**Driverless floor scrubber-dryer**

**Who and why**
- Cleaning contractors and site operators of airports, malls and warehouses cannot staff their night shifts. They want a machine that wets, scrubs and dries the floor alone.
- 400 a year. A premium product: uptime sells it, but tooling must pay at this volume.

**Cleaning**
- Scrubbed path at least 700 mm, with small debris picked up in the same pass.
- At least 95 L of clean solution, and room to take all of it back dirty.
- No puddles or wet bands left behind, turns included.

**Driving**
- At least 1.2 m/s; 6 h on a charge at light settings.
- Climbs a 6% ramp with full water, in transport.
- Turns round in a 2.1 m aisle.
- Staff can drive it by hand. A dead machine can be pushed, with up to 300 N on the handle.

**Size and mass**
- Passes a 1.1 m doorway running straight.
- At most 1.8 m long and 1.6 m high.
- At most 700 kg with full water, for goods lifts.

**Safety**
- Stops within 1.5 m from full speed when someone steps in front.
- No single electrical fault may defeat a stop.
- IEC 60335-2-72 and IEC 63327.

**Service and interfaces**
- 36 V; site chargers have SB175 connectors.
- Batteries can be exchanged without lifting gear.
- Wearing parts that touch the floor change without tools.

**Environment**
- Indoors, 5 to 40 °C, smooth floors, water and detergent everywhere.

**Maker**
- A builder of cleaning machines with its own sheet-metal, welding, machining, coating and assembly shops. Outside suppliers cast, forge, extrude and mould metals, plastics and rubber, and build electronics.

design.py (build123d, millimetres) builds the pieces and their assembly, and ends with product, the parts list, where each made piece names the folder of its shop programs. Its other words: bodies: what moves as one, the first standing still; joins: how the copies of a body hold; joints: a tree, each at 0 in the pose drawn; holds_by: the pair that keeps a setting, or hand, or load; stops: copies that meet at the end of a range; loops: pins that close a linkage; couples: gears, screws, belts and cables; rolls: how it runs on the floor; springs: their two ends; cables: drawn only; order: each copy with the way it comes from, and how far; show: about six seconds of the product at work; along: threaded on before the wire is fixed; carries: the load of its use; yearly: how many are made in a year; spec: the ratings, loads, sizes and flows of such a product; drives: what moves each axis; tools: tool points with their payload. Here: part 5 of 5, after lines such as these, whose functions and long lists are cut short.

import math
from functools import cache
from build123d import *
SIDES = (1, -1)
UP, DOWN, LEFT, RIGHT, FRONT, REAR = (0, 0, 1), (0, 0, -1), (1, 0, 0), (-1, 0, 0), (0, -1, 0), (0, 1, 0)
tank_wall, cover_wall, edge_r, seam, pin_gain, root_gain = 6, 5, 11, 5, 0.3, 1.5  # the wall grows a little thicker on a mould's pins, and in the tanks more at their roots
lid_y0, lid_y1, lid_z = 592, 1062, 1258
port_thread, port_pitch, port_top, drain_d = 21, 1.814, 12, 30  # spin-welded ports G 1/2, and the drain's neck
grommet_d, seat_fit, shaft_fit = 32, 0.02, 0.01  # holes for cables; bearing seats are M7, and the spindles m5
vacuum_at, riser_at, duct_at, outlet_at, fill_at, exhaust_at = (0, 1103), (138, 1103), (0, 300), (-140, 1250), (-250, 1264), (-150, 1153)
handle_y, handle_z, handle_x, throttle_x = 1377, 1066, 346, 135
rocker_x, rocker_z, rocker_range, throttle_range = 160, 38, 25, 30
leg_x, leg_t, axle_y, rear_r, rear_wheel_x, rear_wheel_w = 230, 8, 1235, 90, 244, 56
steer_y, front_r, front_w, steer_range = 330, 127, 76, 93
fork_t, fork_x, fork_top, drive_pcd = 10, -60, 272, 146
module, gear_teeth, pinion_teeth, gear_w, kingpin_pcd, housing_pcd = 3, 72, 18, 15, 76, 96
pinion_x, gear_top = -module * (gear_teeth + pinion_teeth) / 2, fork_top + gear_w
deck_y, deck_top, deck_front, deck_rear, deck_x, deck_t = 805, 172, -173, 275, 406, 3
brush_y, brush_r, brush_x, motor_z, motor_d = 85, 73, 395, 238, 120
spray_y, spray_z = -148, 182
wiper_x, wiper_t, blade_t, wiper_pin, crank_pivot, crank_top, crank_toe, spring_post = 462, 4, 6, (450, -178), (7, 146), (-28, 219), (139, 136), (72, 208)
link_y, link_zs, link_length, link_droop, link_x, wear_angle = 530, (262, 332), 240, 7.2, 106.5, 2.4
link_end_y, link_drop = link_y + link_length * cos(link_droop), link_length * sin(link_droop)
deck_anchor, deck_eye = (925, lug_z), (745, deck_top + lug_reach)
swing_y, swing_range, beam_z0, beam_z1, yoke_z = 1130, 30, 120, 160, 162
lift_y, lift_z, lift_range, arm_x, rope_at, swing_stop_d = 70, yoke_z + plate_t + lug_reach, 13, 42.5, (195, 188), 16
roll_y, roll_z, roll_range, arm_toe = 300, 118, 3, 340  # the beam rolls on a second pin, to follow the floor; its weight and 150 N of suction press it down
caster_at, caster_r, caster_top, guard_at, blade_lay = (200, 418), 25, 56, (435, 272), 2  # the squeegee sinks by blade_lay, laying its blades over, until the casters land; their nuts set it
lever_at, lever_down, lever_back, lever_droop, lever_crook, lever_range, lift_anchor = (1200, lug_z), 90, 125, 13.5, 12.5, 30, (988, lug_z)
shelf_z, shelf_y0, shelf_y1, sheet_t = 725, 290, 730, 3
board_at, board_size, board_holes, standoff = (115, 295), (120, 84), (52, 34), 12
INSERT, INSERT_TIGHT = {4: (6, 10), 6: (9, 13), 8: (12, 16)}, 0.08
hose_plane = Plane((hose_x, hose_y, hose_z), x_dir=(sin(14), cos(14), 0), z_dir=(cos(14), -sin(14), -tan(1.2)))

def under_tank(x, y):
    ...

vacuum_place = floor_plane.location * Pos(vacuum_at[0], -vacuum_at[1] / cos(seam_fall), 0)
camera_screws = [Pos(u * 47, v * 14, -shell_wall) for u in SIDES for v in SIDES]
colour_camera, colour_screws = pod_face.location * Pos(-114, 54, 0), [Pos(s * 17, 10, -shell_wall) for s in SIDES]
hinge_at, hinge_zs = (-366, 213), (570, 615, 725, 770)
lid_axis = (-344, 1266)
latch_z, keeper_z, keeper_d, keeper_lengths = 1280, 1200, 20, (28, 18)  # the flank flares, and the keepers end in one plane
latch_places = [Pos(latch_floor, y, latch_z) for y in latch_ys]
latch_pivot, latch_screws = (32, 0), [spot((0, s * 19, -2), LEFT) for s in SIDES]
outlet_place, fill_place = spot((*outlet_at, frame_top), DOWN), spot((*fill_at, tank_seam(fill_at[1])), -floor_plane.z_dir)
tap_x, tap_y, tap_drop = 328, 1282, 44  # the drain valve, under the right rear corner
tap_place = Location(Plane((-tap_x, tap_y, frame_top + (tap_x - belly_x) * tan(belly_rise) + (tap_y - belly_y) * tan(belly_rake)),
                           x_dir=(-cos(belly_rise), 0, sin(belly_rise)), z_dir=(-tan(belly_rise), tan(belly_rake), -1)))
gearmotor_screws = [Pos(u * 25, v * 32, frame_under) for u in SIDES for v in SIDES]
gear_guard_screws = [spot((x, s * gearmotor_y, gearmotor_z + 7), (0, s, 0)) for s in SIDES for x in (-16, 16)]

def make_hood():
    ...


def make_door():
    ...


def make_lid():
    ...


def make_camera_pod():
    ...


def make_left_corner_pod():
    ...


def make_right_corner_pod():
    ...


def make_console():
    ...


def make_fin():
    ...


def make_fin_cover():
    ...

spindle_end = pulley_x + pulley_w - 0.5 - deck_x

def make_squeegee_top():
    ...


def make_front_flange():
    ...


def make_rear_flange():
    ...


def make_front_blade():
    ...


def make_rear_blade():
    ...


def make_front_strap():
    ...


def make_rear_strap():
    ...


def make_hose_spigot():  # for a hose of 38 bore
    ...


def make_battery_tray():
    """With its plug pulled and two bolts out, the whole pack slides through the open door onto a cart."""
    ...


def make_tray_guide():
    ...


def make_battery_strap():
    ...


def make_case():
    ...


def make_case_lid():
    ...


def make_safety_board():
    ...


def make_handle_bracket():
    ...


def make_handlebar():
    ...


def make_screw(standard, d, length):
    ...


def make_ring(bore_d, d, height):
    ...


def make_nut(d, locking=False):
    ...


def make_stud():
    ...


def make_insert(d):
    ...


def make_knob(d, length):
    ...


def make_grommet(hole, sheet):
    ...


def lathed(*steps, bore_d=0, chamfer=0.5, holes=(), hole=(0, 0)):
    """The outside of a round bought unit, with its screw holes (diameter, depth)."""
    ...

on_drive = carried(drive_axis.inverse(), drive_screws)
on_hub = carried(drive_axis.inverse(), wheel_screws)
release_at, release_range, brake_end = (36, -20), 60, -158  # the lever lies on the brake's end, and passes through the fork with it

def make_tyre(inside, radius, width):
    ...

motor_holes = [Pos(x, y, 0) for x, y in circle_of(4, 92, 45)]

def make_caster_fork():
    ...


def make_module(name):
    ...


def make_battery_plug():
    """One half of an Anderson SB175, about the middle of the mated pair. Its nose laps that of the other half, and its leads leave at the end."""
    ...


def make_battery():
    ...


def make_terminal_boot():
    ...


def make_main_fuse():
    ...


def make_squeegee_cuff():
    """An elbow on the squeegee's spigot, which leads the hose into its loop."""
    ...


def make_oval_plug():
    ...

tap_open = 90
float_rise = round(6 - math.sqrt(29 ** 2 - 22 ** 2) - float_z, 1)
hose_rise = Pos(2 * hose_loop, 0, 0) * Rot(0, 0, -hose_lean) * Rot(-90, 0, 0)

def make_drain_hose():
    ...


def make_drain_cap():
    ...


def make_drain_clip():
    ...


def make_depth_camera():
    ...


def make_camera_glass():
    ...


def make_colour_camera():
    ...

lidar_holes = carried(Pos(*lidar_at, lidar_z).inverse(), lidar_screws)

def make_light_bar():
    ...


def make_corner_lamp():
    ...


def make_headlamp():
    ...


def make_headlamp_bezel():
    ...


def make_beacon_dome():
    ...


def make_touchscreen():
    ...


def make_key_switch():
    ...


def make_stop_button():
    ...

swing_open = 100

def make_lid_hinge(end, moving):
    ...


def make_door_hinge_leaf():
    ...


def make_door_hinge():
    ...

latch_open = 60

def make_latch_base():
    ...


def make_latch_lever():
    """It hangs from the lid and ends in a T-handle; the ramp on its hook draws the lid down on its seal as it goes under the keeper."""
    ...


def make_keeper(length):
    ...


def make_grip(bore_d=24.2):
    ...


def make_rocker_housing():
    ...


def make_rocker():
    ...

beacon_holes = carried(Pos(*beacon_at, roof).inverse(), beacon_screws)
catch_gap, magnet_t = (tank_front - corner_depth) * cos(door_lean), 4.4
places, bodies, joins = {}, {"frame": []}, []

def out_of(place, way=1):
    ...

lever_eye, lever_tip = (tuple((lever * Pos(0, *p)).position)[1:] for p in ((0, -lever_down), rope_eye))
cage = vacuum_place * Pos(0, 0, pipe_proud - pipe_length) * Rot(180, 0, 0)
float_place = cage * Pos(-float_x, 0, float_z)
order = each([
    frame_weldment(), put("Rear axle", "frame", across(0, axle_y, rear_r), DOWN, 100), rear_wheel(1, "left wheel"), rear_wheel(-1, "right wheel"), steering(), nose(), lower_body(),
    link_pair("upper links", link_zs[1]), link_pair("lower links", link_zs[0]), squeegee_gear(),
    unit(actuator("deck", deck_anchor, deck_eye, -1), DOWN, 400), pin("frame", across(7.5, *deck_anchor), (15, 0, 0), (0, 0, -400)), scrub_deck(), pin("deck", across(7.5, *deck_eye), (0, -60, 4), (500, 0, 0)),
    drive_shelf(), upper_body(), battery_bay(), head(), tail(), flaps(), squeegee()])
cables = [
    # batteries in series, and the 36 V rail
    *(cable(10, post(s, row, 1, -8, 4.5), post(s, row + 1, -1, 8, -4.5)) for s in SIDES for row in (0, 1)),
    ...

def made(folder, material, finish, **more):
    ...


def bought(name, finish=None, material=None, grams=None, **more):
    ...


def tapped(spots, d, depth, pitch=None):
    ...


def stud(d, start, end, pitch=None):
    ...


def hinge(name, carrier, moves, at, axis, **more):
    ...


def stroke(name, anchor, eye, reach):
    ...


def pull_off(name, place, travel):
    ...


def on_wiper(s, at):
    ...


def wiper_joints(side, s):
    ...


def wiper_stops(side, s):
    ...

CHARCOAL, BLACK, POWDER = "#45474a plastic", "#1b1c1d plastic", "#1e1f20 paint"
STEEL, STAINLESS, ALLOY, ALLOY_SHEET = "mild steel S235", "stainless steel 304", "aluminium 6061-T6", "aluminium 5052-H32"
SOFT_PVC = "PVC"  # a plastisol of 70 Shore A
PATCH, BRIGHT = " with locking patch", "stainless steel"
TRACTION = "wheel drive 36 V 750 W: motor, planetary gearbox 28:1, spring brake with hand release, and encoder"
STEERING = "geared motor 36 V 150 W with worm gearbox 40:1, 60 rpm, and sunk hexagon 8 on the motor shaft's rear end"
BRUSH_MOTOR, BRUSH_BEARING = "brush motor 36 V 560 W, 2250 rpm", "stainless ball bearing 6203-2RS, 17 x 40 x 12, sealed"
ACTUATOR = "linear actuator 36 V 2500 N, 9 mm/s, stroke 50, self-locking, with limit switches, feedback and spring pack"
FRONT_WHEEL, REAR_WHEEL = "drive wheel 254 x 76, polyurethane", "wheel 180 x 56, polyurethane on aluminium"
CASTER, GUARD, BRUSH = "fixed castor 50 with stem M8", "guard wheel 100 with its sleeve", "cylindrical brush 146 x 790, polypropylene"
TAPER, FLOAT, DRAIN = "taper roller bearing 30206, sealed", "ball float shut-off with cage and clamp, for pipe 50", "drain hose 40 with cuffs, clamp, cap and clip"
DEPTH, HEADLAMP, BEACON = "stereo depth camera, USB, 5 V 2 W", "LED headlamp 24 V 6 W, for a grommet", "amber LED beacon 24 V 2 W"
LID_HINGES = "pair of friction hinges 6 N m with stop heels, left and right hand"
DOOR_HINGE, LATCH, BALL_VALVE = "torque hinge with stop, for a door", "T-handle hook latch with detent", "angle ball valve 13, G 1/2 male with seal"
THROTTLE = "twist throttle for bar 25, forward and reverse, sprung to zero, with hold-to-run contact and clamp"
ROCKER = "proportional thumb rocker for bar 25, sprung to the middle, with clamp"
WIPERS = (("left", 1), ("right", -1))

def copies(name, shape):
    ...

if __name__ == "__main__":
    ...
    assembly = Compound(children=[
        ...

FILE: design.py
        *copies("Cleaning controller", make_module("Cleaning controller")),  # Cleaning controller
        *copies("Steering driver", make_module("Steering driver")),  # Steering driver
        *copies("Converter", make_module("Converter")),  # Converter
        *copies("Contactor", make_module("Contactor")),  # Contactor
        *copies("Fuse block", make_module("Fuse block")),  # Fuse block
        *copies("Battery plug", make_battery_plug()),  # Battery plug
        *copies("Battery tray", make_battery_tray()),  # Battery tray
        *copies("Tray guide", make_tray_guide()),  # Tray guide
        *copies("Battery", make_battery()),  # Battery
        *copies("Battery strap", make_battery_strap()),  # Battery strap
        *copies("Terminal boot", make_terminal_boot()),  # Terminal boot
        *copies("Main fuse", make_main_fuse()),  # Main fuse
        *copies("Bolt M8x20", make_screw("ISO4017", 8, 20)),  # Bolt M8x20
        *copies("Case", make_case()),  # Case
        *copies("Standoff", make_ring(3, 4.2, standoff)),  # Standoff
        *copies("Stud", make_stud()),  # Stud
        *copies("Computer", make_module("Computer")),  # Computer
        *copies("Modem", make_module("Modem")),  # Modem
        *copies("Inertial sensor", make_module("Inertial sensor")),  # Inertial sensor
        *copies("Lock nut M4", make_nut(4, locking=True)),  # Lock nut M4
        *copies("Safety board", make_safety_board()),  # Safety board
        *copies("Screw M3x6", make_screw("ISO7380", 3, 6)),  # Screw M3x6
        *copies("Case lid", make_case_lid()),  # Case lid
        *copies("Sheet grommet", make_grommet(grommet_d, sheet_t)),  # Sheet grommet
        *copies("Hood", make_hood()),  # Hood
        *copies("Insert M4", make_insert(4)),  # Insert M4
        *copies("Beacon", lathed(0, 48, 24, holes=beacon_holes, hole=(4, 10))),  # Beacon
        *copies("Beacon dome", make_beacon_dome()),  # Beacon dome
        *copies("Large washer M8", make_ring(8.4, 24, 2)),  # Large washer M8
        *copies("Camera pod", make_camera_pod()),  # Camera pod
        *copies("Depth camera", make_depth_camera()),  # Depth camera
        *copies("Camera glass", make_camera_glass()),  # Camera glass
        *copies("Colour camera", make_colour_camera()),  # Colour camera
        *copies("Screw M4x40", make_screw("ISO7380", 4, 40)),  # Screw M4x40
        *copies("Fin", make_fin()),  # Fin
        *copies("Aerial", lathed(0, 20, 24)),  # Aerial
        *copies("Fin cover", make_fin_cover()),  # Fin cover
        *copies("Aerial grommet", make_grommet(10, sheet_t)),  # Aerial grommet
        *copies("Oval plug", make_oval_plug()),  # Oval plug
        *copies("Tapping screw 4.2x13", make_screw("TAPPING", 4.2, 13)),  # Tapping screw 4.2x13
        *copies("Left corner pod", make_left_corner_pod()),  # Left corner pod
        *copies("Limiter", make_ring(6.4, 8, 4)),  # Limiter
        *copies("Right corner pod", make_right_corner_pod()),  # Right corner pod
        *copies("Console", make_console()),  # Console
        *copies("Touchscreen", make_touchscreen()),  # Touchscreen
        *copies("Nut M4", make_nut(4)),  # Nut M4
        *copies("Stop button", make_stop_button()),  # Stop button
        *copies("Key switch", make_key_switch()),  # Key switch
        *copies("Panel nut", make_ring(22, 29, 5)),  # Panel nut
        *copies("Handle bracket", make_handle_bracket()),  # Handle bracket
        *copies("Handlebar", make_handlebar()),  # Handlebar
        *copies("Grip", make_grip()),  # Grip
        *copies("Throttle housing", lathed(-throttle_x - 15, 50, -120.2, bore_d=25, chamfer=2)),  # Throttle housing
        *copies("Throttle grip", make_grip(25.2)),  # Throttle grip
        *copies("Rocker housing", make_rocker_housing()),  # Rocker housing
        *copies("Steering rocker", make_rocker()),  # Steering rocker
        *copies("Drain hose", make_drain_hose()),  # Drain hose
        *copies("Drain cap", make_drain_cap()),  # Drain cap
        *copies("Drain clip", make_drain_clip()),  # Drain clip
        *copies("Hose clamp", make_ring(44, 46, 9)),  # Hose clamp
        *copies("Lid", make_lid()),  # Lid
        *copies("Front keeper", make_keeper(keeper_lengths[0])),  # Front keeper
        *copies("Screw M6x35", make_screw("ISO7380", 6, 35)),  # Screw M6x35
        *copies("Rear keeper", make_keeper(keeper_lengths[1])),  # Rear keeper
        *copies("Front lid hinge", make_lid_hinge(0, 0)),  # Front lid hinge
        *copies("Front lid leaf", make_lid_hinge(0, 1)),  # Front lid leaf
        *copies("Rear lid hinge", make_lid_hinge(1, 0)),  # Rear lid hinge
        *copies("Rear lid leaf", make_lid_hinge(1, 1)),  # Rear lid leaf
        *copies("Latch base", make_latch_base()),  # Latch base
        *copies("Latch lever", make_latch_lever()),  # Latch lever
        *copies("Door", make_door()),  # Door
        *copies("Catch plate", lathed(-9, 6, 0, 32, catch_gap - magnet_t)),  # Catch plate
        *copies("Door grommet", make_grommet(20, cover_wall)),  # Door grommet
        *copies("Headlamp", make_headlamp()),  # Headlamp
        *copies("Headlamp bezel", make_headlamp_bezel()),  # Headlamp bezel
        *copies("Light bar", make_light_bar()),  # Light bar
        *copies("Corner lamp", make_corner_lamp()),  # Corner lamp
        *copies("Large washer M4", make_ring(4.3, 12, 1)),  # Large washer M4
        *copies("Screw M4x10", make_screw("ISO7380", 4, 10)),  # Screw M4x10
        *copies("Door hinge leaf", make_door_hinge_leaf()),  # Door hinge leaf
        *copies("Door hinge", make_door_hinge()),  # Door hinge
        *copies("Sunk screw M6x12", make_screw("ISO10642", 6, 12)),  # Sunk screw M6x12
        *copies("Squeegee top", make_squeegee_top()),  # Squeegee top
        *copies("Front flange", make_front_flange()),  # Front flange
        *copies("Rear flange", make_rear_flange()),  # Rear flange
        *copies("Hose spigot", make_hose_spigot()),  # Hose spigot
        *copies("Front blade", make_front_blade()),  # Front blade
        *copies("Front strap", make_front_strap()),  # Front strap
        *copies("Knob M6x16", make_knob(6, 16)),  # Knob M6x16
        *copies("Rear blade", make_rear_blade()),  # Rear blade
        *copies("Rear strap", make_rear_strap()),  # Rear strap
        *copies("Caster fork", make_caster_fork()),  # Caster fork
        *copies("Caster wheel", make_tyre(4.1, caster_r, 22)),  # Caster wheel
        *copies("Nut M8", make_nut(8)),  # Nut M8
        *copies("Guard sleeve", lathed(0, 24, 2, 16, 23, 24, 25, bore_d=8.4, chamfer=0.3)),  # Guard sleeve
        *copies("Guard wheel", make_tyre(8.1, 50, 20)),  # Guard wheel
        *copies("Screw M8x40", make_screw("ISO7380", 8, 40)),  # Screw M8x40
        *copies("Squeegee cuff", make_squeegee_cuff()),  # Squeegee cuff
    ])

product = {
    "name": "Autonomous floor scrubber",
    "yearly": 400,
    "pieces": {
        "Frame plate": made("frame_plate", STEEL, POWDER),
        "Frame rail": made("frame_rail", STEEL, POWDER),
        "Kingpin pad": made("kingpin_pad", STEEL, POWDER),
        "Tray rail": made("tray_rail", STEEL, POWDER),
        "Tray stop": made("tray_stop", STEEL, POWDER),
        "Wheel leg": made("wheel_leg", STEEL, POWDER),
        "Cross beam": made("cross_beam", STEEL, POWDER),
        "Swing stop": made("swing_stop", STEEL, POWDER),
        "Link hanger": made("link_hanger", STEEL, POWDER),
        "Lug": made("lug", STEEL, POWDER),
        "Steering stop": made("steering_stop", STEEL, POWDER),
        "Tow plate": made("tow_plate", STEEL, POWDER),
        "Tow gusset": made("tow_gusset", STEEL, POWDER),
        "Rear axle": made("rear_axle", "steel C45", "zinc steel"),
        "Axle collar": made("axle_collar", "free-cutting steel 11SMnPb30", "zinc steel"),
        "Axle sleeve": made("axle_sleeve", "free-cutting steel 11SMnPb30", "zinc steel"),
        "End washer": made("end_washer", STEEL, "zinc steel"),
        "Fork": made("fork", "structural steel S355", POWDER),
        "Steering gear": made("steering_gear", "steel C45", "blackened steel"),
        "Kingpin": made("kingpin", "steel C45", "zinc steel"),
        "Kingpin housing": made("kingpin_housing", ALLOY, "aluminium"),
        "Kingpin sleeve": made("kingpin_sleeve", "free-cutting steel 11SMnPb30", "zinc steel"),
        "Magnet holder": made("magnet_holder", ALLOY, "aluminium"),
        "Pinion": made("pinion", "steel C45", "blackened steel"),
        "Gear guard": made("gear_guard", STEEL, POWDER),
        "Tow roller": made("tow_roller", "stainless steel 303", "stainless steel"),
        "Skirt": made("skirt", "HDPE", CHARCOAL),
        "Bumper carrier": made("bumper_carrier", STEEL, POWDER),
        "Bumper": made("bumper", SOFT_PVC, CHARCOAL),
        "Front shelf": made("front_shelf", STEEL, POWDER),
        "Lidar plate": made("lidar_plate", STEEL, POWDER),
        "Lidar post": made("lidar_post", ALLOY, POWDER),
        "Lidar guard": made("lidar_guard", STEEL, POWDER),
        "Left rear pod": made("left_rear_pod", "HDPE", CHARCOAL),
        "Right rear pod": made("right_rear_pod", "HDPE", CHARCOAL),
        "Glide strip": made("glide_strip", "HDPE", "white plastic"),
        "Solution tank": made("solution_tank", "HDPE", CHARCOAL),
        "Link tube": made("link_tube", STEEL, POWDER),
        "Link": made("link", STEEL, POWDER),
        "Pivot pin": made("pivot_pin", "stainless steel 303", "stainless steel"),
        "Yoke": made("yoke", STEEL, POWDER),
        "Swing pin": made("swing_pin", STEEL, POWDER),
        "Squeegee foot": made("squeegee_foot", STEEL, POWDER),
        "Squeegee arm": made("squeegee_arm", STEEL, POWDER),
        "Roll tube": made("roll_tube", STEEL, POWDER),
        "Rope bar": made("rope_bar", STEEL, POWDER),
        "Lift lever": made("lift_lever", STEEL, POWDER),
        "Deck housing": made("deck_housing", STEEL, POWDER),
        "End plate": made("end_plate", STEEL, POWDER),
        "Motor hood": made("motor_hood", STEEL, POWDER),
        "Motor gusset": made("motor_gusset", STEEL, POWDER),
        "Apron": made("apron", STEEL, POWDER),
        "Apron skid": made("apron_skid", STAINLESS, "stainless steel"),
        "Deck pad": made("deck_pad", STEEL, POWDER),
        "Wiper lug": made("wiper_lug", STEEL, POWDER),
        "Deck lug": made("deck_lug", STEEL, POWDER),
        "Spindle housing": made("spindle_housing", ALLOY, "aluminium"),
        "Spindle sleeve": made("spindle_sleeve", "free-cutting steel 11SMnPb30", "zinc steel"),
        "Spindle": made("spindle", "stainless steel 303", "stainless steel"),
        "Drive hub": made("drive_hub", "acetal (POM)", "white plastic"),
        "Brush pulley": made("brush_pulley", ALLOY, "aluminium"),
        "Motor pulley": made("motor_pulley", ALLOY, "aluminium"),
        "Drive cover": made("drive_cover", "ABS", BLACK),
        "Idler plate": made("idler_plate", STEEL, POWDER),
        "Idler pin": made("idler_pin", "stainless steel 303", "stainless steel"),
        "Idler hub": made("idler_hub", ALLOY, "aluminium"),
        "Spray tube": made("spray_tube", "PVC", BLACK),
        "Debris bin": made("debris_bin", STAINLESS, "stainless steel"),
        "Left wing": made("left_wing", STEEL, POWDER),
        "Left wiper arm": made("left_wiper_arm", STAINLESS, "stainless steel"),
        "Wiper block": made("wiper_block", "acetal (POM)", "white plastic"),
        "Hinge sleeve": made("hinge_sleeve", STAINLESS, "stainless steel"),
        "Wiper crank": made("wiper_crank", STAINLESS, "stainless steel"),
        "Left wiper carrier": made("left_wiper_carrier", STAINLESS, "stainless steel"),
        "Blade sleeve": made("blade_sleeve", STAINLESS, "stainless steel"),
        "Slide sleeve": made("slide_sleeve", STAINLESS, "stainless steel"),
        "Left wiper blade": made("left_wiper_blade", "rubber NR", "#e0353f rubber"),
        "Left wiper strap": made("left_wiper_strap", STAINLESS, "stainless steel"),
        "Right wing": made("right_wing", STEEL, POWDER),
        "Right wiper arm": made("right_wiper_arm", STAINLESS, "stainless steel"),
        "Right wiper carrier": made("right_wiper_carrier", STAINLESS, "stainless steel"),
        "Right wiper blade": made("right_wiper_blade", "rubber NR", "#e0353f rubber"),
        "Right wiper strap": made("right_wiper_strap", STAINLESS, "stainless steel"),
        "Recovery tank": made("recovery_tank", "HDPE", CHARCOAL),
        "Floor rib": made("floor_rib", "HDPE", BLACK),
        "Wall rib": made("wall_rib", "HDPE", BLACK),
        "Standpipe": made("standpipe", "HDPE", BLACK),
        "Cable duct": made("cable_duct", "HDPE", BLACK),
        "Basket": made("basket", STAINLESS, "stainless steel"),
        "Front bracket": made("front_bracket", STEEL, POWDER),
        "Rear bracket": made("rear_bracket", STEEL, POWDER),
        "Drive shelf": made("drive_shelf", ALLOY_SHEET, "aluminium"),
        "Shelf runner": made("shelf_runner", ALLOY_SHEET, "aluminium"),
        "Battery tray": made("battery_tray", STEEL, POWDER),
        "Tray guide": made("tray_guide", STEEL, POWDER),
        "Battery strap": made("battery_strap", STEEL, POWDER),
        "Case": made("case", ALLOY_SHEET, "aluminium"),
        "Safety board": made("safety_board", "FR4", "green"),
        "Case lid": made("case_lid", ALLOY_SHEET, "aluminium"),
        "Hood": made("hood", "HDPE", CHARCOAL),
        "Camera pod": made("camera_pod", "ABS", "#3c3e41 plastic"),
        "Fin": made("fin", "ABS", BLACK),
        "Fin cover": made("fin_cover", ALLOY_SHEET, POWDER),
        "Left corner pod": made("left_corner_pod", "ABS", "#3c3e41 plastic"),
        "Right corner pod": made("right_corner_pod", "ABS", "#3c3e41 plastic"),
        "Console": made("console", "ABS", BLACK),
        "Handle bracket": made("handle_bracket", STEEL, POWDER),
        "Handlebar": made("handlebar", STEEL, POWDER),
        "Lid": made("lid", "HDPE", CHARCOAL),
        "Door": made("door", "HDPE", CHARCOAL),
        "Squeegee top": made("squeegee_top", ALLOY_SHEET, POWDER),
        "Front flange": made("front_flange", ALLOY_SHEET, POWDER),

        "Rear flange": made("rear_flange", ALLOY_SHEET, POWDER),
        "Hose spigot": made("hose_spigot", ALLOY, POWDER),
        "Front blade": made("front_blade", "rubber NR", "#e0353f rubber"),
        "Front strap": made("front_strap", STAINLESS, "stainless steel"),
        "Rear blade": made("rear_blade", "rubber NR", "#e0353f rubber"),
        "Rear strap": made("rear_strap", STAINLESS, "stainless steel"),
        "Clinch nut M6": bought("CLINCH M6"),
        "Rear wheel": bought(REAR_WHEEL, "aluminium", "aluminium", 2400),
        "Rear tyre": bought(REAR_WHEEL, "#2a2a2c rubber", "TPU", 480),
        "Bearing 6205 outer": bought("BEARING 6205"),
        "Bearing 6205 inner": bought("BEARING 6205"),
        "Screw M8x20": bought("ISO7380 M8x20 stainless" + PATCH, BRIGHT),
        "Stop pin": bought("grooved pin ISO 8740 12 x 45", "steel", "steel", 40),
        "Cap screw M10x35": bought("ISO4762 M10x35 stainless" + PATCH, BRIGHT),
        "Taper cup": bought(TAPER, "steel", "steel", 100),
        "Taper cone": bought(TAPER, "steel", "steel", 130),
        "Shaft nut": bought("self-locking shaft nut KM6, M30 x 1.5", "steel", "steel", 45, threads=tapped([Pos(0, 0, 7)], 30, 7, 1.5)),
        "Magnet": bought("MAGNET 6x3"),
        "Traction gearbox": bought(TRACTION, "aluminium", "steel", 6500, threads=tapped(on_drive, 8, 14)),
        "Traction motor": bought(TRACTION, "black paint", "steel", 5200),
        "Traction brake": bought(TRACTION, "zinc steel", "steel", 1100),
        "Brake lever": bought(TRACTION, "zinc steel", "steel", 30),
        "Traction encoder": bought(TRACTION, BLACK, "PA6", 80),
        "Traction hub": bought(TRACTION, "steel", "steel", 1100, threads=tapped(on_hub, 8, 11.6)),
        "Cap screw M8x20": bought("ISO4762 M8x20 stainless" + PATCH, BRIGHT),
        "Front rim": bought(FRONT_WHEEL, "grey paint", "cast iron", 5500),
        "Front tyre": bought(FRONT_WHEEL, "grey rubber", "TPU", 1300),
        "Screw M8x25": bought("ISO7380 M8x25 stainless" + PATCH, BRIGHT),
        "Steering encoder": bought("absolute magnetic encoder 14 bit, CAN, 24 V", BLACK, "aluminium", 70),
        "Screw M4x8": bought("ISO7380 M4x8 stainless" + PATCH, BRIGHT),
        "Steering gearmotor": bought(STEERING, "grey paint", "aluminium", 4300, threads=tapped(gearmotor_screws, 6, 14) + tapped(gear_guard_screws, 5, 11)),
        "Steering shaft": bought(STEERING, "steel", "steel", 200, threads=tapped([Pos(0, 0, -fork_top - 1.5)], 6, 15)),
        "Key": bought("parallel key DIN 6885 A 5x5x14", "steel", "steel", 3),
        "Shaft end washer": bought("countersunk shaft end washer 22 x 4, for M6", "stainless steel", "stainless steel 304", 9),
        "Sunk screw M6x16": bought("ISO10642 M6x16 stainless" + PATCH, BRIGHT),
        "Screw M5x10": bought("ISO7380 M5x10 stainless" + PATCH, BRIGHT),
        "Screw M6x16": bought("ISO7380 M6x16 stainless" + PATCH, BRIGHT),
        "Frame grommet": bought("grommet for hole 32 in sheet 4", "black rubber", "rubber EPDM", 3),
        "Hose grommet": bought("grommet for hole 60 in sheet 4", "black rubber", "rubber EPDM", 6),
        "Hose clip": bought("push-in clip for hose 12", BLACK, "PA6", 2),
        "Speaker": bought("speaker 50, 8 ohm 3 W", BLACK, "ABS", 70),
        "Screw M8x80": bought("ISO7380 M8x80 stainless" + PATCH, BRIGHT),
        "Lock nut M8": bought("ISO7040 M8 stainless", BRIGHT),
        "Insert M8": bought("blind knurled insert M8", "brass", "brass C360", 8, threads=tapped([Location()], 8, INSERT[8][1] - 1.5)),
        "Insert M6": bought("blind knurled insert M6", "brass", "brass C360", 4, threads=tapped([Location()], 6, INSERT[6][1] - 1.5)),
        "Screw M6x12": bought("ISO7380 M6x12 stainless" + PATCH, BRIGHT),
        "Bumper switch": bought("air wave switch 3 mbar, normally closed", "#58b02a plastic", "PA6", 20),
        "Screw M8x16": bought("ISO7380 M8x16 stainless" + PATCH, BRIGHT),
        "Lidar": bought("scanning lidar 270 degrees, 24 V 4 W, with two protective-field outputs", BLACK, "PC", 130, threads=tapped(lidar_holes, 4, 8)),
        "Screw M4x12": bought("ISO7380 M4x12 stainless" + PATCH, BRIGHT),
        "Pump": bought("diaphragm metering pump 36 V 20 W, 4 L/min", BLACK, "PP", 650),
        "Valve": bought("solenoid water valve 36 V 6 W", "#1f8fc0 plastic", "PA6", 160),
        "Sunk screw M5x12": bought("ISO10642 M5x12 stainless" + PATCH, BRIGHT),
        "Port seal": bought("tank seal for pipe 20", "black rubber", "rubber EPDM", 4),
        "Tank port": bought("spin-weld tank fitting, G 1/2 female", BLACK, "HDPE", 9, threads=tapped([Pos(0, 0, port_top)], port_thread, port_top + tank_wall, port_pitch)),
        "Level switch": bought("float level switch, reed, 36 V, side entry", "white plastic", "PP", 25),
        "Catch magnet": bought("pot magnet 25, 80 N, stud M6", "zinc steel", "steel", 20, threads=stud(6, 0, -9)),
        "Drain valve": bought(BALL_VALVE, BLACK, "PP", 70, threads=stud(port_thread, port_top, 0, port_pitch)),
        "Valve lever": bought(BALL_VALVE, "#e6c91e plastic", "PP", 4),
        "Tank seal": bought("tank seal for pipe 50", "black rubber", "rubber EPDM", 28),
        "Fill cap": bought("vented push-in tank cap 50", BLACK, "PP", 45),
        "Bolt M8x16": bought("ISO4017 M8x16 stainless" + PATCH, BRIGHT),
        "Strainer": bought("bowl strainer, 50 mesh, with shut-off, G 1/2 male with seal", "grey plastic", "PP", 110, threads=stud(port_thread, port_top, 0, port_pitch)),
        "Bush 12": bought("flanged bush 12 x 16 x 8, sintered bronze", "bronze", "sintered bronze", 7),
        "Clip": bought("DIN6799 10"),
        "Bush 20": bought("flanged bush 20 x 24 x 10, sintered bronze", "bronze", "sintered bronze", 14),
        "Actuator": bought(ACTUATOR, "grey paint", "aluminium", 1300),
        "Actuator rod": bought(ACTUATOR, "stainless steel", "steel", 350),
        "Clinch nut M5": bought("CLINCH M5"),
        "Bearing 6203 outer": bought(BRUSH_BEARING, "stainless steel", "steel", 42),
        "Bearing 6203 inner": bought(BRUSH_BEARING, "stainless steel", "steel", 23),
        "Spindle seal": bought("shaft seal DIN 3760 AS 22 x 40 x 7", "black rubber", "rubber EPDM", 9),
        "Idler seal": bought("shaft seal DIN 3760 AS 24 x 40 x 7", "black rubber", "rubber EPDM", 9),
        "Hub cap": bought("rubber-coated end cap 34 x 4", "black rubber", "rubber EPDM", 6),
        "O-ring": bought("ORING 56x3.5"),
        "Drive pin": bought("grooved pin ISO 8740 8 x 70", "stainless steel", "stainless steel 304", 27),
        "Brush motor": bought(BRUSH_MOTOR, "#a9aaa8 paint", "steel", 7900, threads=tapped(motor_holes, 6, 14)),
        "Motor end cap": bought(BRUSH_MOTOR, "black paint", "aluminium", 1300),
        "Motor shaft": bought(BRUSH_MOTOR, "steel", "steel", 125, threads=tapped([Pos(0, 0, spindle_end)], 6, 15)),
        "Belt": bought("elastic multi-rib belt 6 PJ 536, stretched to 564", "black rubber", "rubber EPDM", 30),
        "Large washer M5": bought("large washer ISO 7093 M5", "stainless steel", "stainless steel 304", 1),
        "Screw M5x45": bought("ISO7380 M5x45 stainless" + PATCH, BRIGHT),
        "Brush core": bought(BRUSH, BLACK, "PP", 1450),
        "Bristles": bought(BRUSH, "#c8262c plastic", "PP", 1300),
        "Screw M8x50": bought("ISO7380 M8x50 stainless" + PATCH, BRIGHT),
        "Heavy washer M8": bought("heavy washer DIN 7349, 8.4 x 21 x 4", "stainless steel", "stainless steel 304", 9),
        "Knob M6x12": bought("star knob DIN 6336 M6x12", "#55585b plastic", "PA6", 18, threads=stud(6, 0, -12)),
        "Knob M4x12": bought("star knob DIN 6336 M4x12", "#55585b plastic", "PA6", 6, threads=stud(4, 0, -12)),
        "Spray clip": bought("pipe clip 16", "white plastic", "PA6", 5),
        "Tube plug": bought("PVC tube plug 16", BLACK, "PVC", 2),
        "Tube barb": bought("PVC hose barb 10 for tube 16", BLACK, "PVC", 3),
        "Screw M4x16": bought("ISO7380 M4x16 stainless" + PATCH, BRIGHT),
        "Pivot sleeve": bought("spacer sleeve 8 x 6", "stainless steel", "stainless steel 304", 1),
        "Nylon washer": bought("NYLON M8"),
        "Large washer M6": bought("large washer ISO 7094 M6", "stainless steel", "stainless steel 304", 5),
        "Screw M6x20": bought("ISO7380 M6x20 stainless" + PATCH, BRIGHT),
        "Lock nut M6": bought("ISO7040 M6 stainless", BRIGHT),
        "Left wiper spring": bought("extension spring 1.8 x 16, side loops, left hand, 88 free, 101 fitted", "stainless steel", "stainless steel 304", 28),
        "Washer M6": bought("plain washer M6, 6.4 x 12 x 1.6", "stainless steel", "stainless steel 304", 1),
        "Screw M6x40": bought("ISO7380 M6x40 stainless" + PATCH, BRIGHT),
        "Washer M8": bought("plain washer M8, 8.4 x 16 x 1.6", "stainless steel", "stainless steel 304", 1.8),
        "Screw M6x25": bought("ISO7380 M6x25 stainless" + PATCH, BRIGHT),
        "Cap screw M8x140": bought("ISO4762 M8x140 stainless" + PATCH, BRIGHT),
        "Right wiper spring": bought("extension spring 1.8 x 16, side loops, right hand, 88 free, 101 fitted", "stainless steel", "stainless steel 304", 28),
        "Riser cuff": bought("screw-on hose cuff 50, for spiral hose 38", "black rubber", "rubber EPDM", 70),
        "Float cage": bought(FLOAT, "grey plastic", "PP", 135),
        "Float ball": bought(FLOAT, "white plastic", "PP", 20),
        "Inlet elbow": bought("elbow with clamp, for pipe 50", "grey plastic", "PP", 115),
        "Full switch": bought("float level switch, reed, 36 V, stem 250", "white plastic", "PP", 45),
        "Relief valve": bought("vacuum relief valve 0.1 bar, spigot 20", BLACK, "PP", 20),
        "Drain barb": bought("spin-weld hose neck 30", BLACK, "HDPE", 10),
        "Lid seal": bought("edge seal with foam lip, endless", "black rubber", "rubber EPDM", 220),
        "Vacuum motor": bought("three-stage vacuum motor 36 V 600 W, tangential", "zinc steel", "steel", 3200),
        "Vacuum gasket": bought("self-adhesive gasket 62 x 100 x 5, for a vacuum motor", "black rubber", "rubber EPDM", 6),
        "Exhaust elbow": bought("rubber elbow 40 for hose 44", "black rubber", "rubber EPDM", 90),
        "Clinch nut M4": bought("CLINCH M4"),
        "Traction controller": bought("traction controller 36 V 120 A, CAN, brake output", "aluminium", "aluminium", 1100),
        "Cleaning controller": bought("cleaning controller 36 V, CAN: 2 x 45 A brushes, 30 A vacuum, 2 x 8 A actuators", "aluminium", "aluminium", 1300),
        "Steering driver": bought("servo driver 36 V 15 A, CAN", BLACK, "PA6", 350),
        "Converter": bought("DC converter 36 V to 24 V 12 A, with 12 V output", "aluminium", "aluminium", 600),
        "Contactor": bought("two main contactors 150 A in series on one bracket, coils 24 V, each with a mirror contact", BLACK, "PA6", 860),
        "Fuse block": bought("covered fuse block with minus bar, 15 A and 20 A", BLACK, "PA6", 120),
        "Battery plug": bought("battery and charging connector SB175, one half with its two contacts", "#8d9094 plastic", "PC", 130),
        "Battery": bought("AGM traction battery GC2, 6 V 245 Ah", "#45484c plastic", "PP", 34000),
        "Terminal boot": bought("battery terminal boot", "black rubber", "rubber EPDM", 6),
        "Main fuse": bought("battery post fuse 125 A 58 V, with clamp and cover", "#c0281e plastic", "PA6", 110),
        "Bolt M8x20": bought("ISO4017 M8x20 stainless" + PATCH, BRIGHT),
        "Standoff": bought("STANDOFF M3x12"),
        "Stud": bought("STUD M4x12"),
        "Computer": bought("fanless computer 24 V 35 W", "black paint", "aluminium", 1400),
        "Modem": bought("LTE and Wi-Fi modem 24 V 4 W", "black paint", "aluminium", 150),
        "Inertial sensor": bought("inertial sensor, USB", "black paint", "aluminium", 30),
        "Lock nut M4": bought("ISO10511 M4 stainless", BRIGHT),
        "Screw M3x6": bought("ISO7380 M3x6 stainless" + PATCH),
        "Sheet grommet": bought("grommet for hole 32 in sheet 3", "black rubber", "rubber EPDM", 3),
        "Insert M4": bought("blind knurled insert M4", "brass", "brass C360", 1.4, threads=tapped([Location()], 4, INSERT[4][1] - 1.5)),
        "Beacon": bought(BEACON, BLACK, "PC", 45, threads=tapped(beacon_holes, 4, 10)),
        "Beacon dome": bought(BEACON, "#f47a12 plastic", "PC", 15),
        "Large washer M8": bought("large washer ISO 7093 M8", "stainless steel", "stainless steel 304", 6),
        "Depth camera": bought(DEPTH, "aluminium", "aluminium", 95, threads=tapped(camera_screws, 3, 3)),
        "Camera glass": bought(DEPTH, "#0b0c0d plastic", "glass", 5),
        "Colour camera": bought("colour camera, USB, 5 V 1 W", BLACK, "aluminium", 35, threads=tapped(colour_screws, 3, 3)),
        "Screw M4x40": bought("ISO7380 M4x40 stainless" + PATCH),
        "Aerial": bought("LTE and Wi-Fi aerial, self-adhesive", BLACK, "ABS", 12),
        "Aerial grommet": bought("grommet for hole 10 in sheet 3", "black rubber", "rubber EPDM", 1),
        "Oval plug": bought("oval blind grommet for slot 28 x 13 in sheet 3", "#2c2d2f rubber", "rubber EPDM", 3),
        "Tapping screw 4.2x13": bought("TAPPING 4.2x13 stainless", BRIGHT),
        "Limiter": bought("compression limiter 8 x 4", "stainless steel", "stainless steel 304", 0.6),
        "Touchscreen": bought("touchscreen 7 inch, 12 V 5 W", BLACK, "glass", 550),
        "Nut M4": bought("ISO4032 M4 stainless", BRIGHT),
        "Stop button": bought("emergency stop 22, twist release, two positively opening contacts", "#d01818 plastic", "PA6", 65, threads=stud(22, 0, -42, 1.5)),
        "Key switch": bought("key switch 22, 10 A", "chrome", "zinc", 70, threads=stud(22, 0, -36, 1.5)),
        "Panel nut": bought("panel nut M22 x 1.5", BLACK, "PA6", 2, threads=tapped([Pos(0, 0, 5)], 22, 5, 1.5)),
        "Grip": bought("handle grip 25 x 120", "black rubber", "TPE", 60),
        "Throttle housing": bought(THROTTLE, "aluminium", "aluminium", 120),
        "Throttle grip": bought(THROTTLE, "black rubber", "PA6", 70),
        "Rocker housing": bought(ROCKER, BLACK, "PA6", 80),
        "Steering rocker": bought(ROCKER, "grey plastic", "PA6", 10),
        "Drain hose": bought(DRAIN, "#151516 rubber", "TPE", 480),
        "Drain cap": bought(DRAIN, "#151516 rubber", "TPE", 50),
        "Drain clip": bought(DRAIN, BLACK, "PA6", 12),
        "Hose clamp": bought(DRAIN, "brass", "steel", 9),
        "Front keeper": bought("latch keeper 20 x 28", BLACK, "PA6", 8),
        "Screw M6x35": bought("ISO7380 M6x35 stainless" + PATCH, BRIGHT),
        "Rear keeper": bought("latch keeper 20 x 18", BLACK, "PA6", 5),
        "Front lid hinge": bought(LID_HINGES, "black paint", "zinc", 110),
        "Front lid leaf": bought(LID_HINGES, "black paint", "zinc", 110),
        "Rear lid hinge": bought(LID_HINGES, "black paint", "zinc", 110),
        "Rear lid leaf": bought(LID_HINGES, "black paint", "zinc", 110),
        "Latch base": bought(LATCH, BLACK, "PA6", 20),
        "Latch lever": bought(LATCH, BLACK, "PA6", 20),
        "Catch plate": bought("catch plate 32, stud M6", "zinc steel", "steel", 12, threads=stud(6, 0, -9)),
        "Door grommet": bought("grommet for hole 20 in sheet 5", "black rubber", "rubber EPDM", 2),
        "Headlamp": bought(HEADLAMP, "#0b0c0d plastic", "aluminium", 170),
        "Headlamp bezel": bought(HEADLAMP, "#8a8e92 plastic", "PC", 20),
        "Light bar": bought("LED bar 540, green, 24 V 6 W", "#2df5a0 plastic", "PC", 190),
        "Corner lamp": bought("LED signal lamp 24 V 1 W", "#dedede plastic", "PC", 25),
        "Large washer M4": bought("large washer ISO 7093 M4", "stainless steel", "stainless steel 304", 0.8),
        "Screw M4x10": bought("ISO7380 M4x10 stainless" + PATCH, BRIGHT),
        "Door hinge leaf": bought(DOOR_HINGE, "#3c3e41 paint", "steel", 550),
        "Door hinge": bought(DOOR_HINGE, "#3c3e41 paint", "steel", 650),
        "Sunk screw M6x12": bought("ISO10642 M6x12 stainless" + PATCH, BRIGHT),
        "Knob M6x16": bought("star knob DIN 6336 M6x16", "#55585b plastic", "PA6", 18, threads=stud(6, 0, -16)),
        "Caster fork": bought(CASTER, "zinc steel", "steel", 110, threads=stud(8, caster_top, caster_top + 35)),
        "Caster wheel": bought(CASTER, "grey rubber", "TPU", 45),
        "Nut M8": bought("ISO4032 M8 stainless", BRIGHT),
        "Guard sleeve": bought(GUARD, "zinc steel", "steel", 35),
        "Guard wheel": bought(GUARD, "#aab0b8 plastic", "PP", 130),
        "Screw M8x40": bought("ISO7380 M8x40 stainless" + PATCH, BRIGHT),
        "Squeegee cuff": bought("screw-on elbow cuff 38, for spiral hose 38", "black rubber", "rubber EPDM", 110),
    },
    "bodies": bodies,
    "joins": joins,
    "joints": [
        hinge("steering", "frame", "fork", (0, steer_y, fork_top), UP, range=[-steer_range, steer_range]),
        hinge("pinion", "frame", "pinion", (pinion_x, steer_y, fork_top), UP),
        hinge("traction", "fork", "front wheel", (0, steer_y, front_r), LEFT),
        *(hinge(side + " wheel", "frame", side + " wheel", (s * (rear_wheel_x + rear_wheel_w / 2), axle_y, rear_r), LEFT) for side, s in (("left", 1), ("right", -1))),
        hinge("deck lift", "frame", "upper links", (0, link_y, link_zs[1]), LEFT, range=[-wear_angle, 2 * link_droop]),
        hinge("deck pivot", "upper links", "deck", (0, link_end_y, link_zs[1] - link_drop), LEFT),
        hinge("lower links", "frame", "lower links", (0, link_y, link_zs[0]), LEFT),
        *stroke("deck", deck_anchor, deck_eye, [-41, 9]),
        *(hinge(name, "deck", name, (s * 380, deck_y - s * brush_y, brush_r), (s, 0, 0)) for name, s in (("front brush", 1), ("rear brush", -1))),
        *(hinge(name + " rotor", "deck", name + " rotor", (s * deck_x, deck_y, motor_z), (s, 0, 0)) for name, s in (("front brush", 1), ("rear brush", -1))),
        hinge("squeegee swing", "frame", "yoke", (0, swing_y, beam_z1), UP, range=[-swing_range, swing_range]),
        hinge("squeegee lift", "yoke", "squeegee arms", (0, swing_y + lift_y, lift_z), LEFT),
        hinge("squeegee roll", "squeegee arms", "squeegee", (0, swing_y + roll_y - 20, roll_z), REAR, range=[-roll_range, roll_range], after={"lift lever": lever_range}),
        hinge("lift lever", "frame", "lever", (0, *lever_at), LEFT, range=[0, lever_range]),
        *stroke("squeegee", lift_anchor, lever_eye, [-3, 47]),
        *(hinge(side + " caster", "squeegee", side + " caster", (s * caster_at[0], swing_y + caster_at[1], caster_r + blade_lay), LEFT) for side, s in (("left", 1), ("right", -1))),
        *(hinge(side + " guard", "squeegee", side + " guard", (s * guard_at[0], swing_y + guard_at[1], 88), UP) for side, s in (("left", 1), ("right", -1))),
        *(joint for wiper in WIPERS for joint in wiper_joints(*wiper)),
        {"name": "float", "type": "slide", "on": "frame", "moves": "float", "at": list(float_place.position), "axis": list(out_of(cage)), "range": [0, float_rise], "holds_by": "load"},
        pull_off("fill cap", fill_place, 20), pull_off("drain cap", hose_plane.location * hose_rise * Pos(0, 0, 746), 24),
        hinge("drain valve", "frame", "drain valve", (tap_place * Pos(21, 0, tap_drop)).position, tap_place.x_axis.direction, range=[-tap_open, 0], holds_by=["Drain valve-1", "Valve lever-1"]),
        hinge("lid", "frame", "lid", (lid_axis[0], lid_y0 + 6, lid_axis[1]), FRONT, range=[0, swing_open], after={"front latch": latch_open, "rear latch": latch_open},
              holds_by=["Front lid hinge-1", "Front lid leaf-1"]),
        *(hinge(name, "lid", name, (p * Pos(latch_pivot[0], 0, latch_pivot[1])).position, FRONT, range=[0, latch_open], holds_by=[f"Latch base-{k}", f"Latch lever-{k}"])
          for k, name, p in zip((1, 2), ("front latch", "rear latch"), latch_places)),
        hinge("throttle", "frame", "throttle", (60 - handle_x, handle_y, handle_z), LEFT, range=[-throttle_range, throttle_range], holds_by="hand"),
        hinge("rocker", "frame", "rocker", (rocker_x, handle_y, handle_z + rocker_z), REAR, range=[-rocker_range, rocker_range], holds_by="hand"),
        hinge("brake release", "fork", "brake lever", (brake_end - 3, steer_y + release_at[0], front_r + release_at[1]), RIGHT, range=[0, release_range], holds_by=["Traction brake-1", "Brake lever-1"]),
        hinge("door", "frame", "door", (*hinge_at, 670), DOWN, range=[0, swing_open], holds_by=["Door hinge-1", "Door hinge leaf-1"])],
    "stops": [
        {"joint": "squeegee swing", "at": -swing_range, "between": ["Yoke-1", "Swing stop-1"]}, {"joint": "squeegee swing", "at": swing_range, "between": ["Yoke-1", "Swing stop-2"]},
        *({"joint": "squeegee roll", "at": -s * roll_range, "between": ["Squeegee foot-1", f"Squeegee arm-{k}"]} for k, s in enumerate(SIDES, 1)),
        *(stop for wiper in WIPERS for stop in wiper_stops(*wiper)),
        *({"joint": "float", "at": at, "between": ["Float ball-1", "Float cage-1"]} for at in (0, float_rise)),
        *({"joint": "drain valve", "at": at, "between": ["Valve lever-1", "Drain valve-1"]} for at in (-tap_open, 0)),
        {"joint": "lid", "at": 0, "between": ["Lid-1", "Lid seal-1"]}, {"joint": "lid", "at": swing_open, "between": ["Recovery tank-1", "Front lid leaf-1"]},
        {"joint": "door", "at": 0, "between": ["Catch plate-1", "Catch magnet-1"]}, {"joint": "door", "at": swing_open, "between": ["Door hinge-1", "Door hinge leaf-1"]},
        *(stop for k, name, keeper in ((1, "front latch", "Front keeper-1"), (2, "rear latch", "Rear keeper-1")) for stop in (
            {"joint": name, "at": 0, "between": [f"Latch lever-{k}", keeper]}, {"joint": name, "at": latch_open, "between": [f"Latch lever-{k}", f"Latch base-{k}"]}))],
    "loops": [{"between": ["deck", "lower links"], "at": [0, link_end_y, link_zs[0] - link_drop], "axis": list(LEFT)},
              {"between": ["deck", "deck rod"], "at": [0, *deck_eye], "axis": list(LEFT)},
              {"between": ["lever", "squeegee rod"], "at": [0, *lever_eye], "axis": list(LEFT)},
              *({"between": [side + " blade", side + " crank"], "type": "slot", "along": list(REAR), "at": on_wiper(s, crank_toe), "axis": list(LEFT)} for side, s in WIPERS)],
    "springs": [{"copy": f"{side.title()} wiper spring-1", "from": [side + " crank", on_wiper(s, crank_top)], "to": [side + " wiper", on_wiper(s, spring_post)]} for side, s in WIPERS],
    "couples": [{"follows": "pinion", "drive": "steering", "ratio": -gear_teeth / pinion_teeth, "between": ["Pinion-1", "Steering gear-1"]},
                *({"follows": name + " rotor", "drive": name, "between": [f"Motor pulley-{k}", f"Brush pulley-{k}"], "belt": f"Belt-{k}"} for k, name in ((1, "front brush"), (2, "rear brush"))),
                {"follows": "squeegee lift", "drive": "lift lever", "ratio": lift_range / lever_range, "cable": True}],
    "drives": [{"joint": "steering", "by": ["Steering gearmotor-1", "Steering shaft-1"], "rated": 55, "peak": 110, "speed": 90},
               {"joint": "traction", "by": ["Traction gearbox-1", "Traction hub-1"], "rated": 65, "peak": 180, "speed": 609, "brake": True},
               # The actuators are rated where their lever arms are shortest: 98 on the deck and 71 on the lift lever.
               {"joint": "deck lift", "by": ["Actuator-2", "Actuator rod-2"], "rated": 245, "peak": 245, "speed": 3.4, "brake": True},
               {"joint": "lift lever", "by": ["Actuator-1", "Actuator rod-1"], "rated": 175, "peak": 175, "speed": 6, "brake": True},
               *({"joint": name, "by": [f"Brush motor-{k}", f"Motor shaft-{k}"], "rated": 6.2, "peak": 16, "speed": 4910} for k, name in ((1, "front brush"), (2, "rear brush")))],
    "rolls": {"along": list(FRONT), "wheels": [["traction", "Front tyre-1"], ["left wheel", "Rear tyre-1"], ["right wheel", "Rear tyre-2"]]},
    "cables": cables,
    "tools": [{"on": "Solution tank-1", "at": [0, 870, 620], "payload_kg": 109}],
    "carries": [{"on": ["Solution tank-1"], "newtons": 1070}],
    "order": order,
    "show": [{"move": {"deck lift": 2 * link_droop, "lift lever": lever_range}, "seconds": 0.8}, {"move": {"steering": 80}, "seconds": 0.6}, {"move": {"steering": 0}, "seconds": 0.6},
             {"move": {"deck lift": 0, "lift lever": 0}, "seconds": 0.8},
             {"move": {"roll": 600, "front brush": 2160, "rear brush": 2160}, "seconds": 2, "steady": True},
             {"move": {"steering": -45, "squeegee swing": 20, "front brush": 3240, "rear brush": 3240}, "seconds": 0.8},
             {"move": {"steering": 0, "squeegee swing": 0, "front brush": 4320, "rear brush": 4320}, "seconds": 0.8}],
    "spec": {"size": [977, 1573, 1415], "grams": 500000, "volts": 36, "run_hours": 6,
             "loads": [{"on": "Recovery tank-1", "newtons": 1325}, {"on": "Handlebar-1", "newtons": 300}],
             "flows": [{"of": "water", "bar": 0.5, "in": [-392, deck_y + spray_y, spray_z], "out": [350, deck_y + spray_y, spray_z - 7.5], "bore": 2},
                       {"of": "air", "bar": -0.05, "in": list((under_tank(*riser_at) * Pos(0, 0, 36)).position), "out": list((vacuum_place * Pos(0, 0, -4)).position), "bore": 34,
                        "open": {"float": 0}, "shut": {"float": float_rise}}]},
}
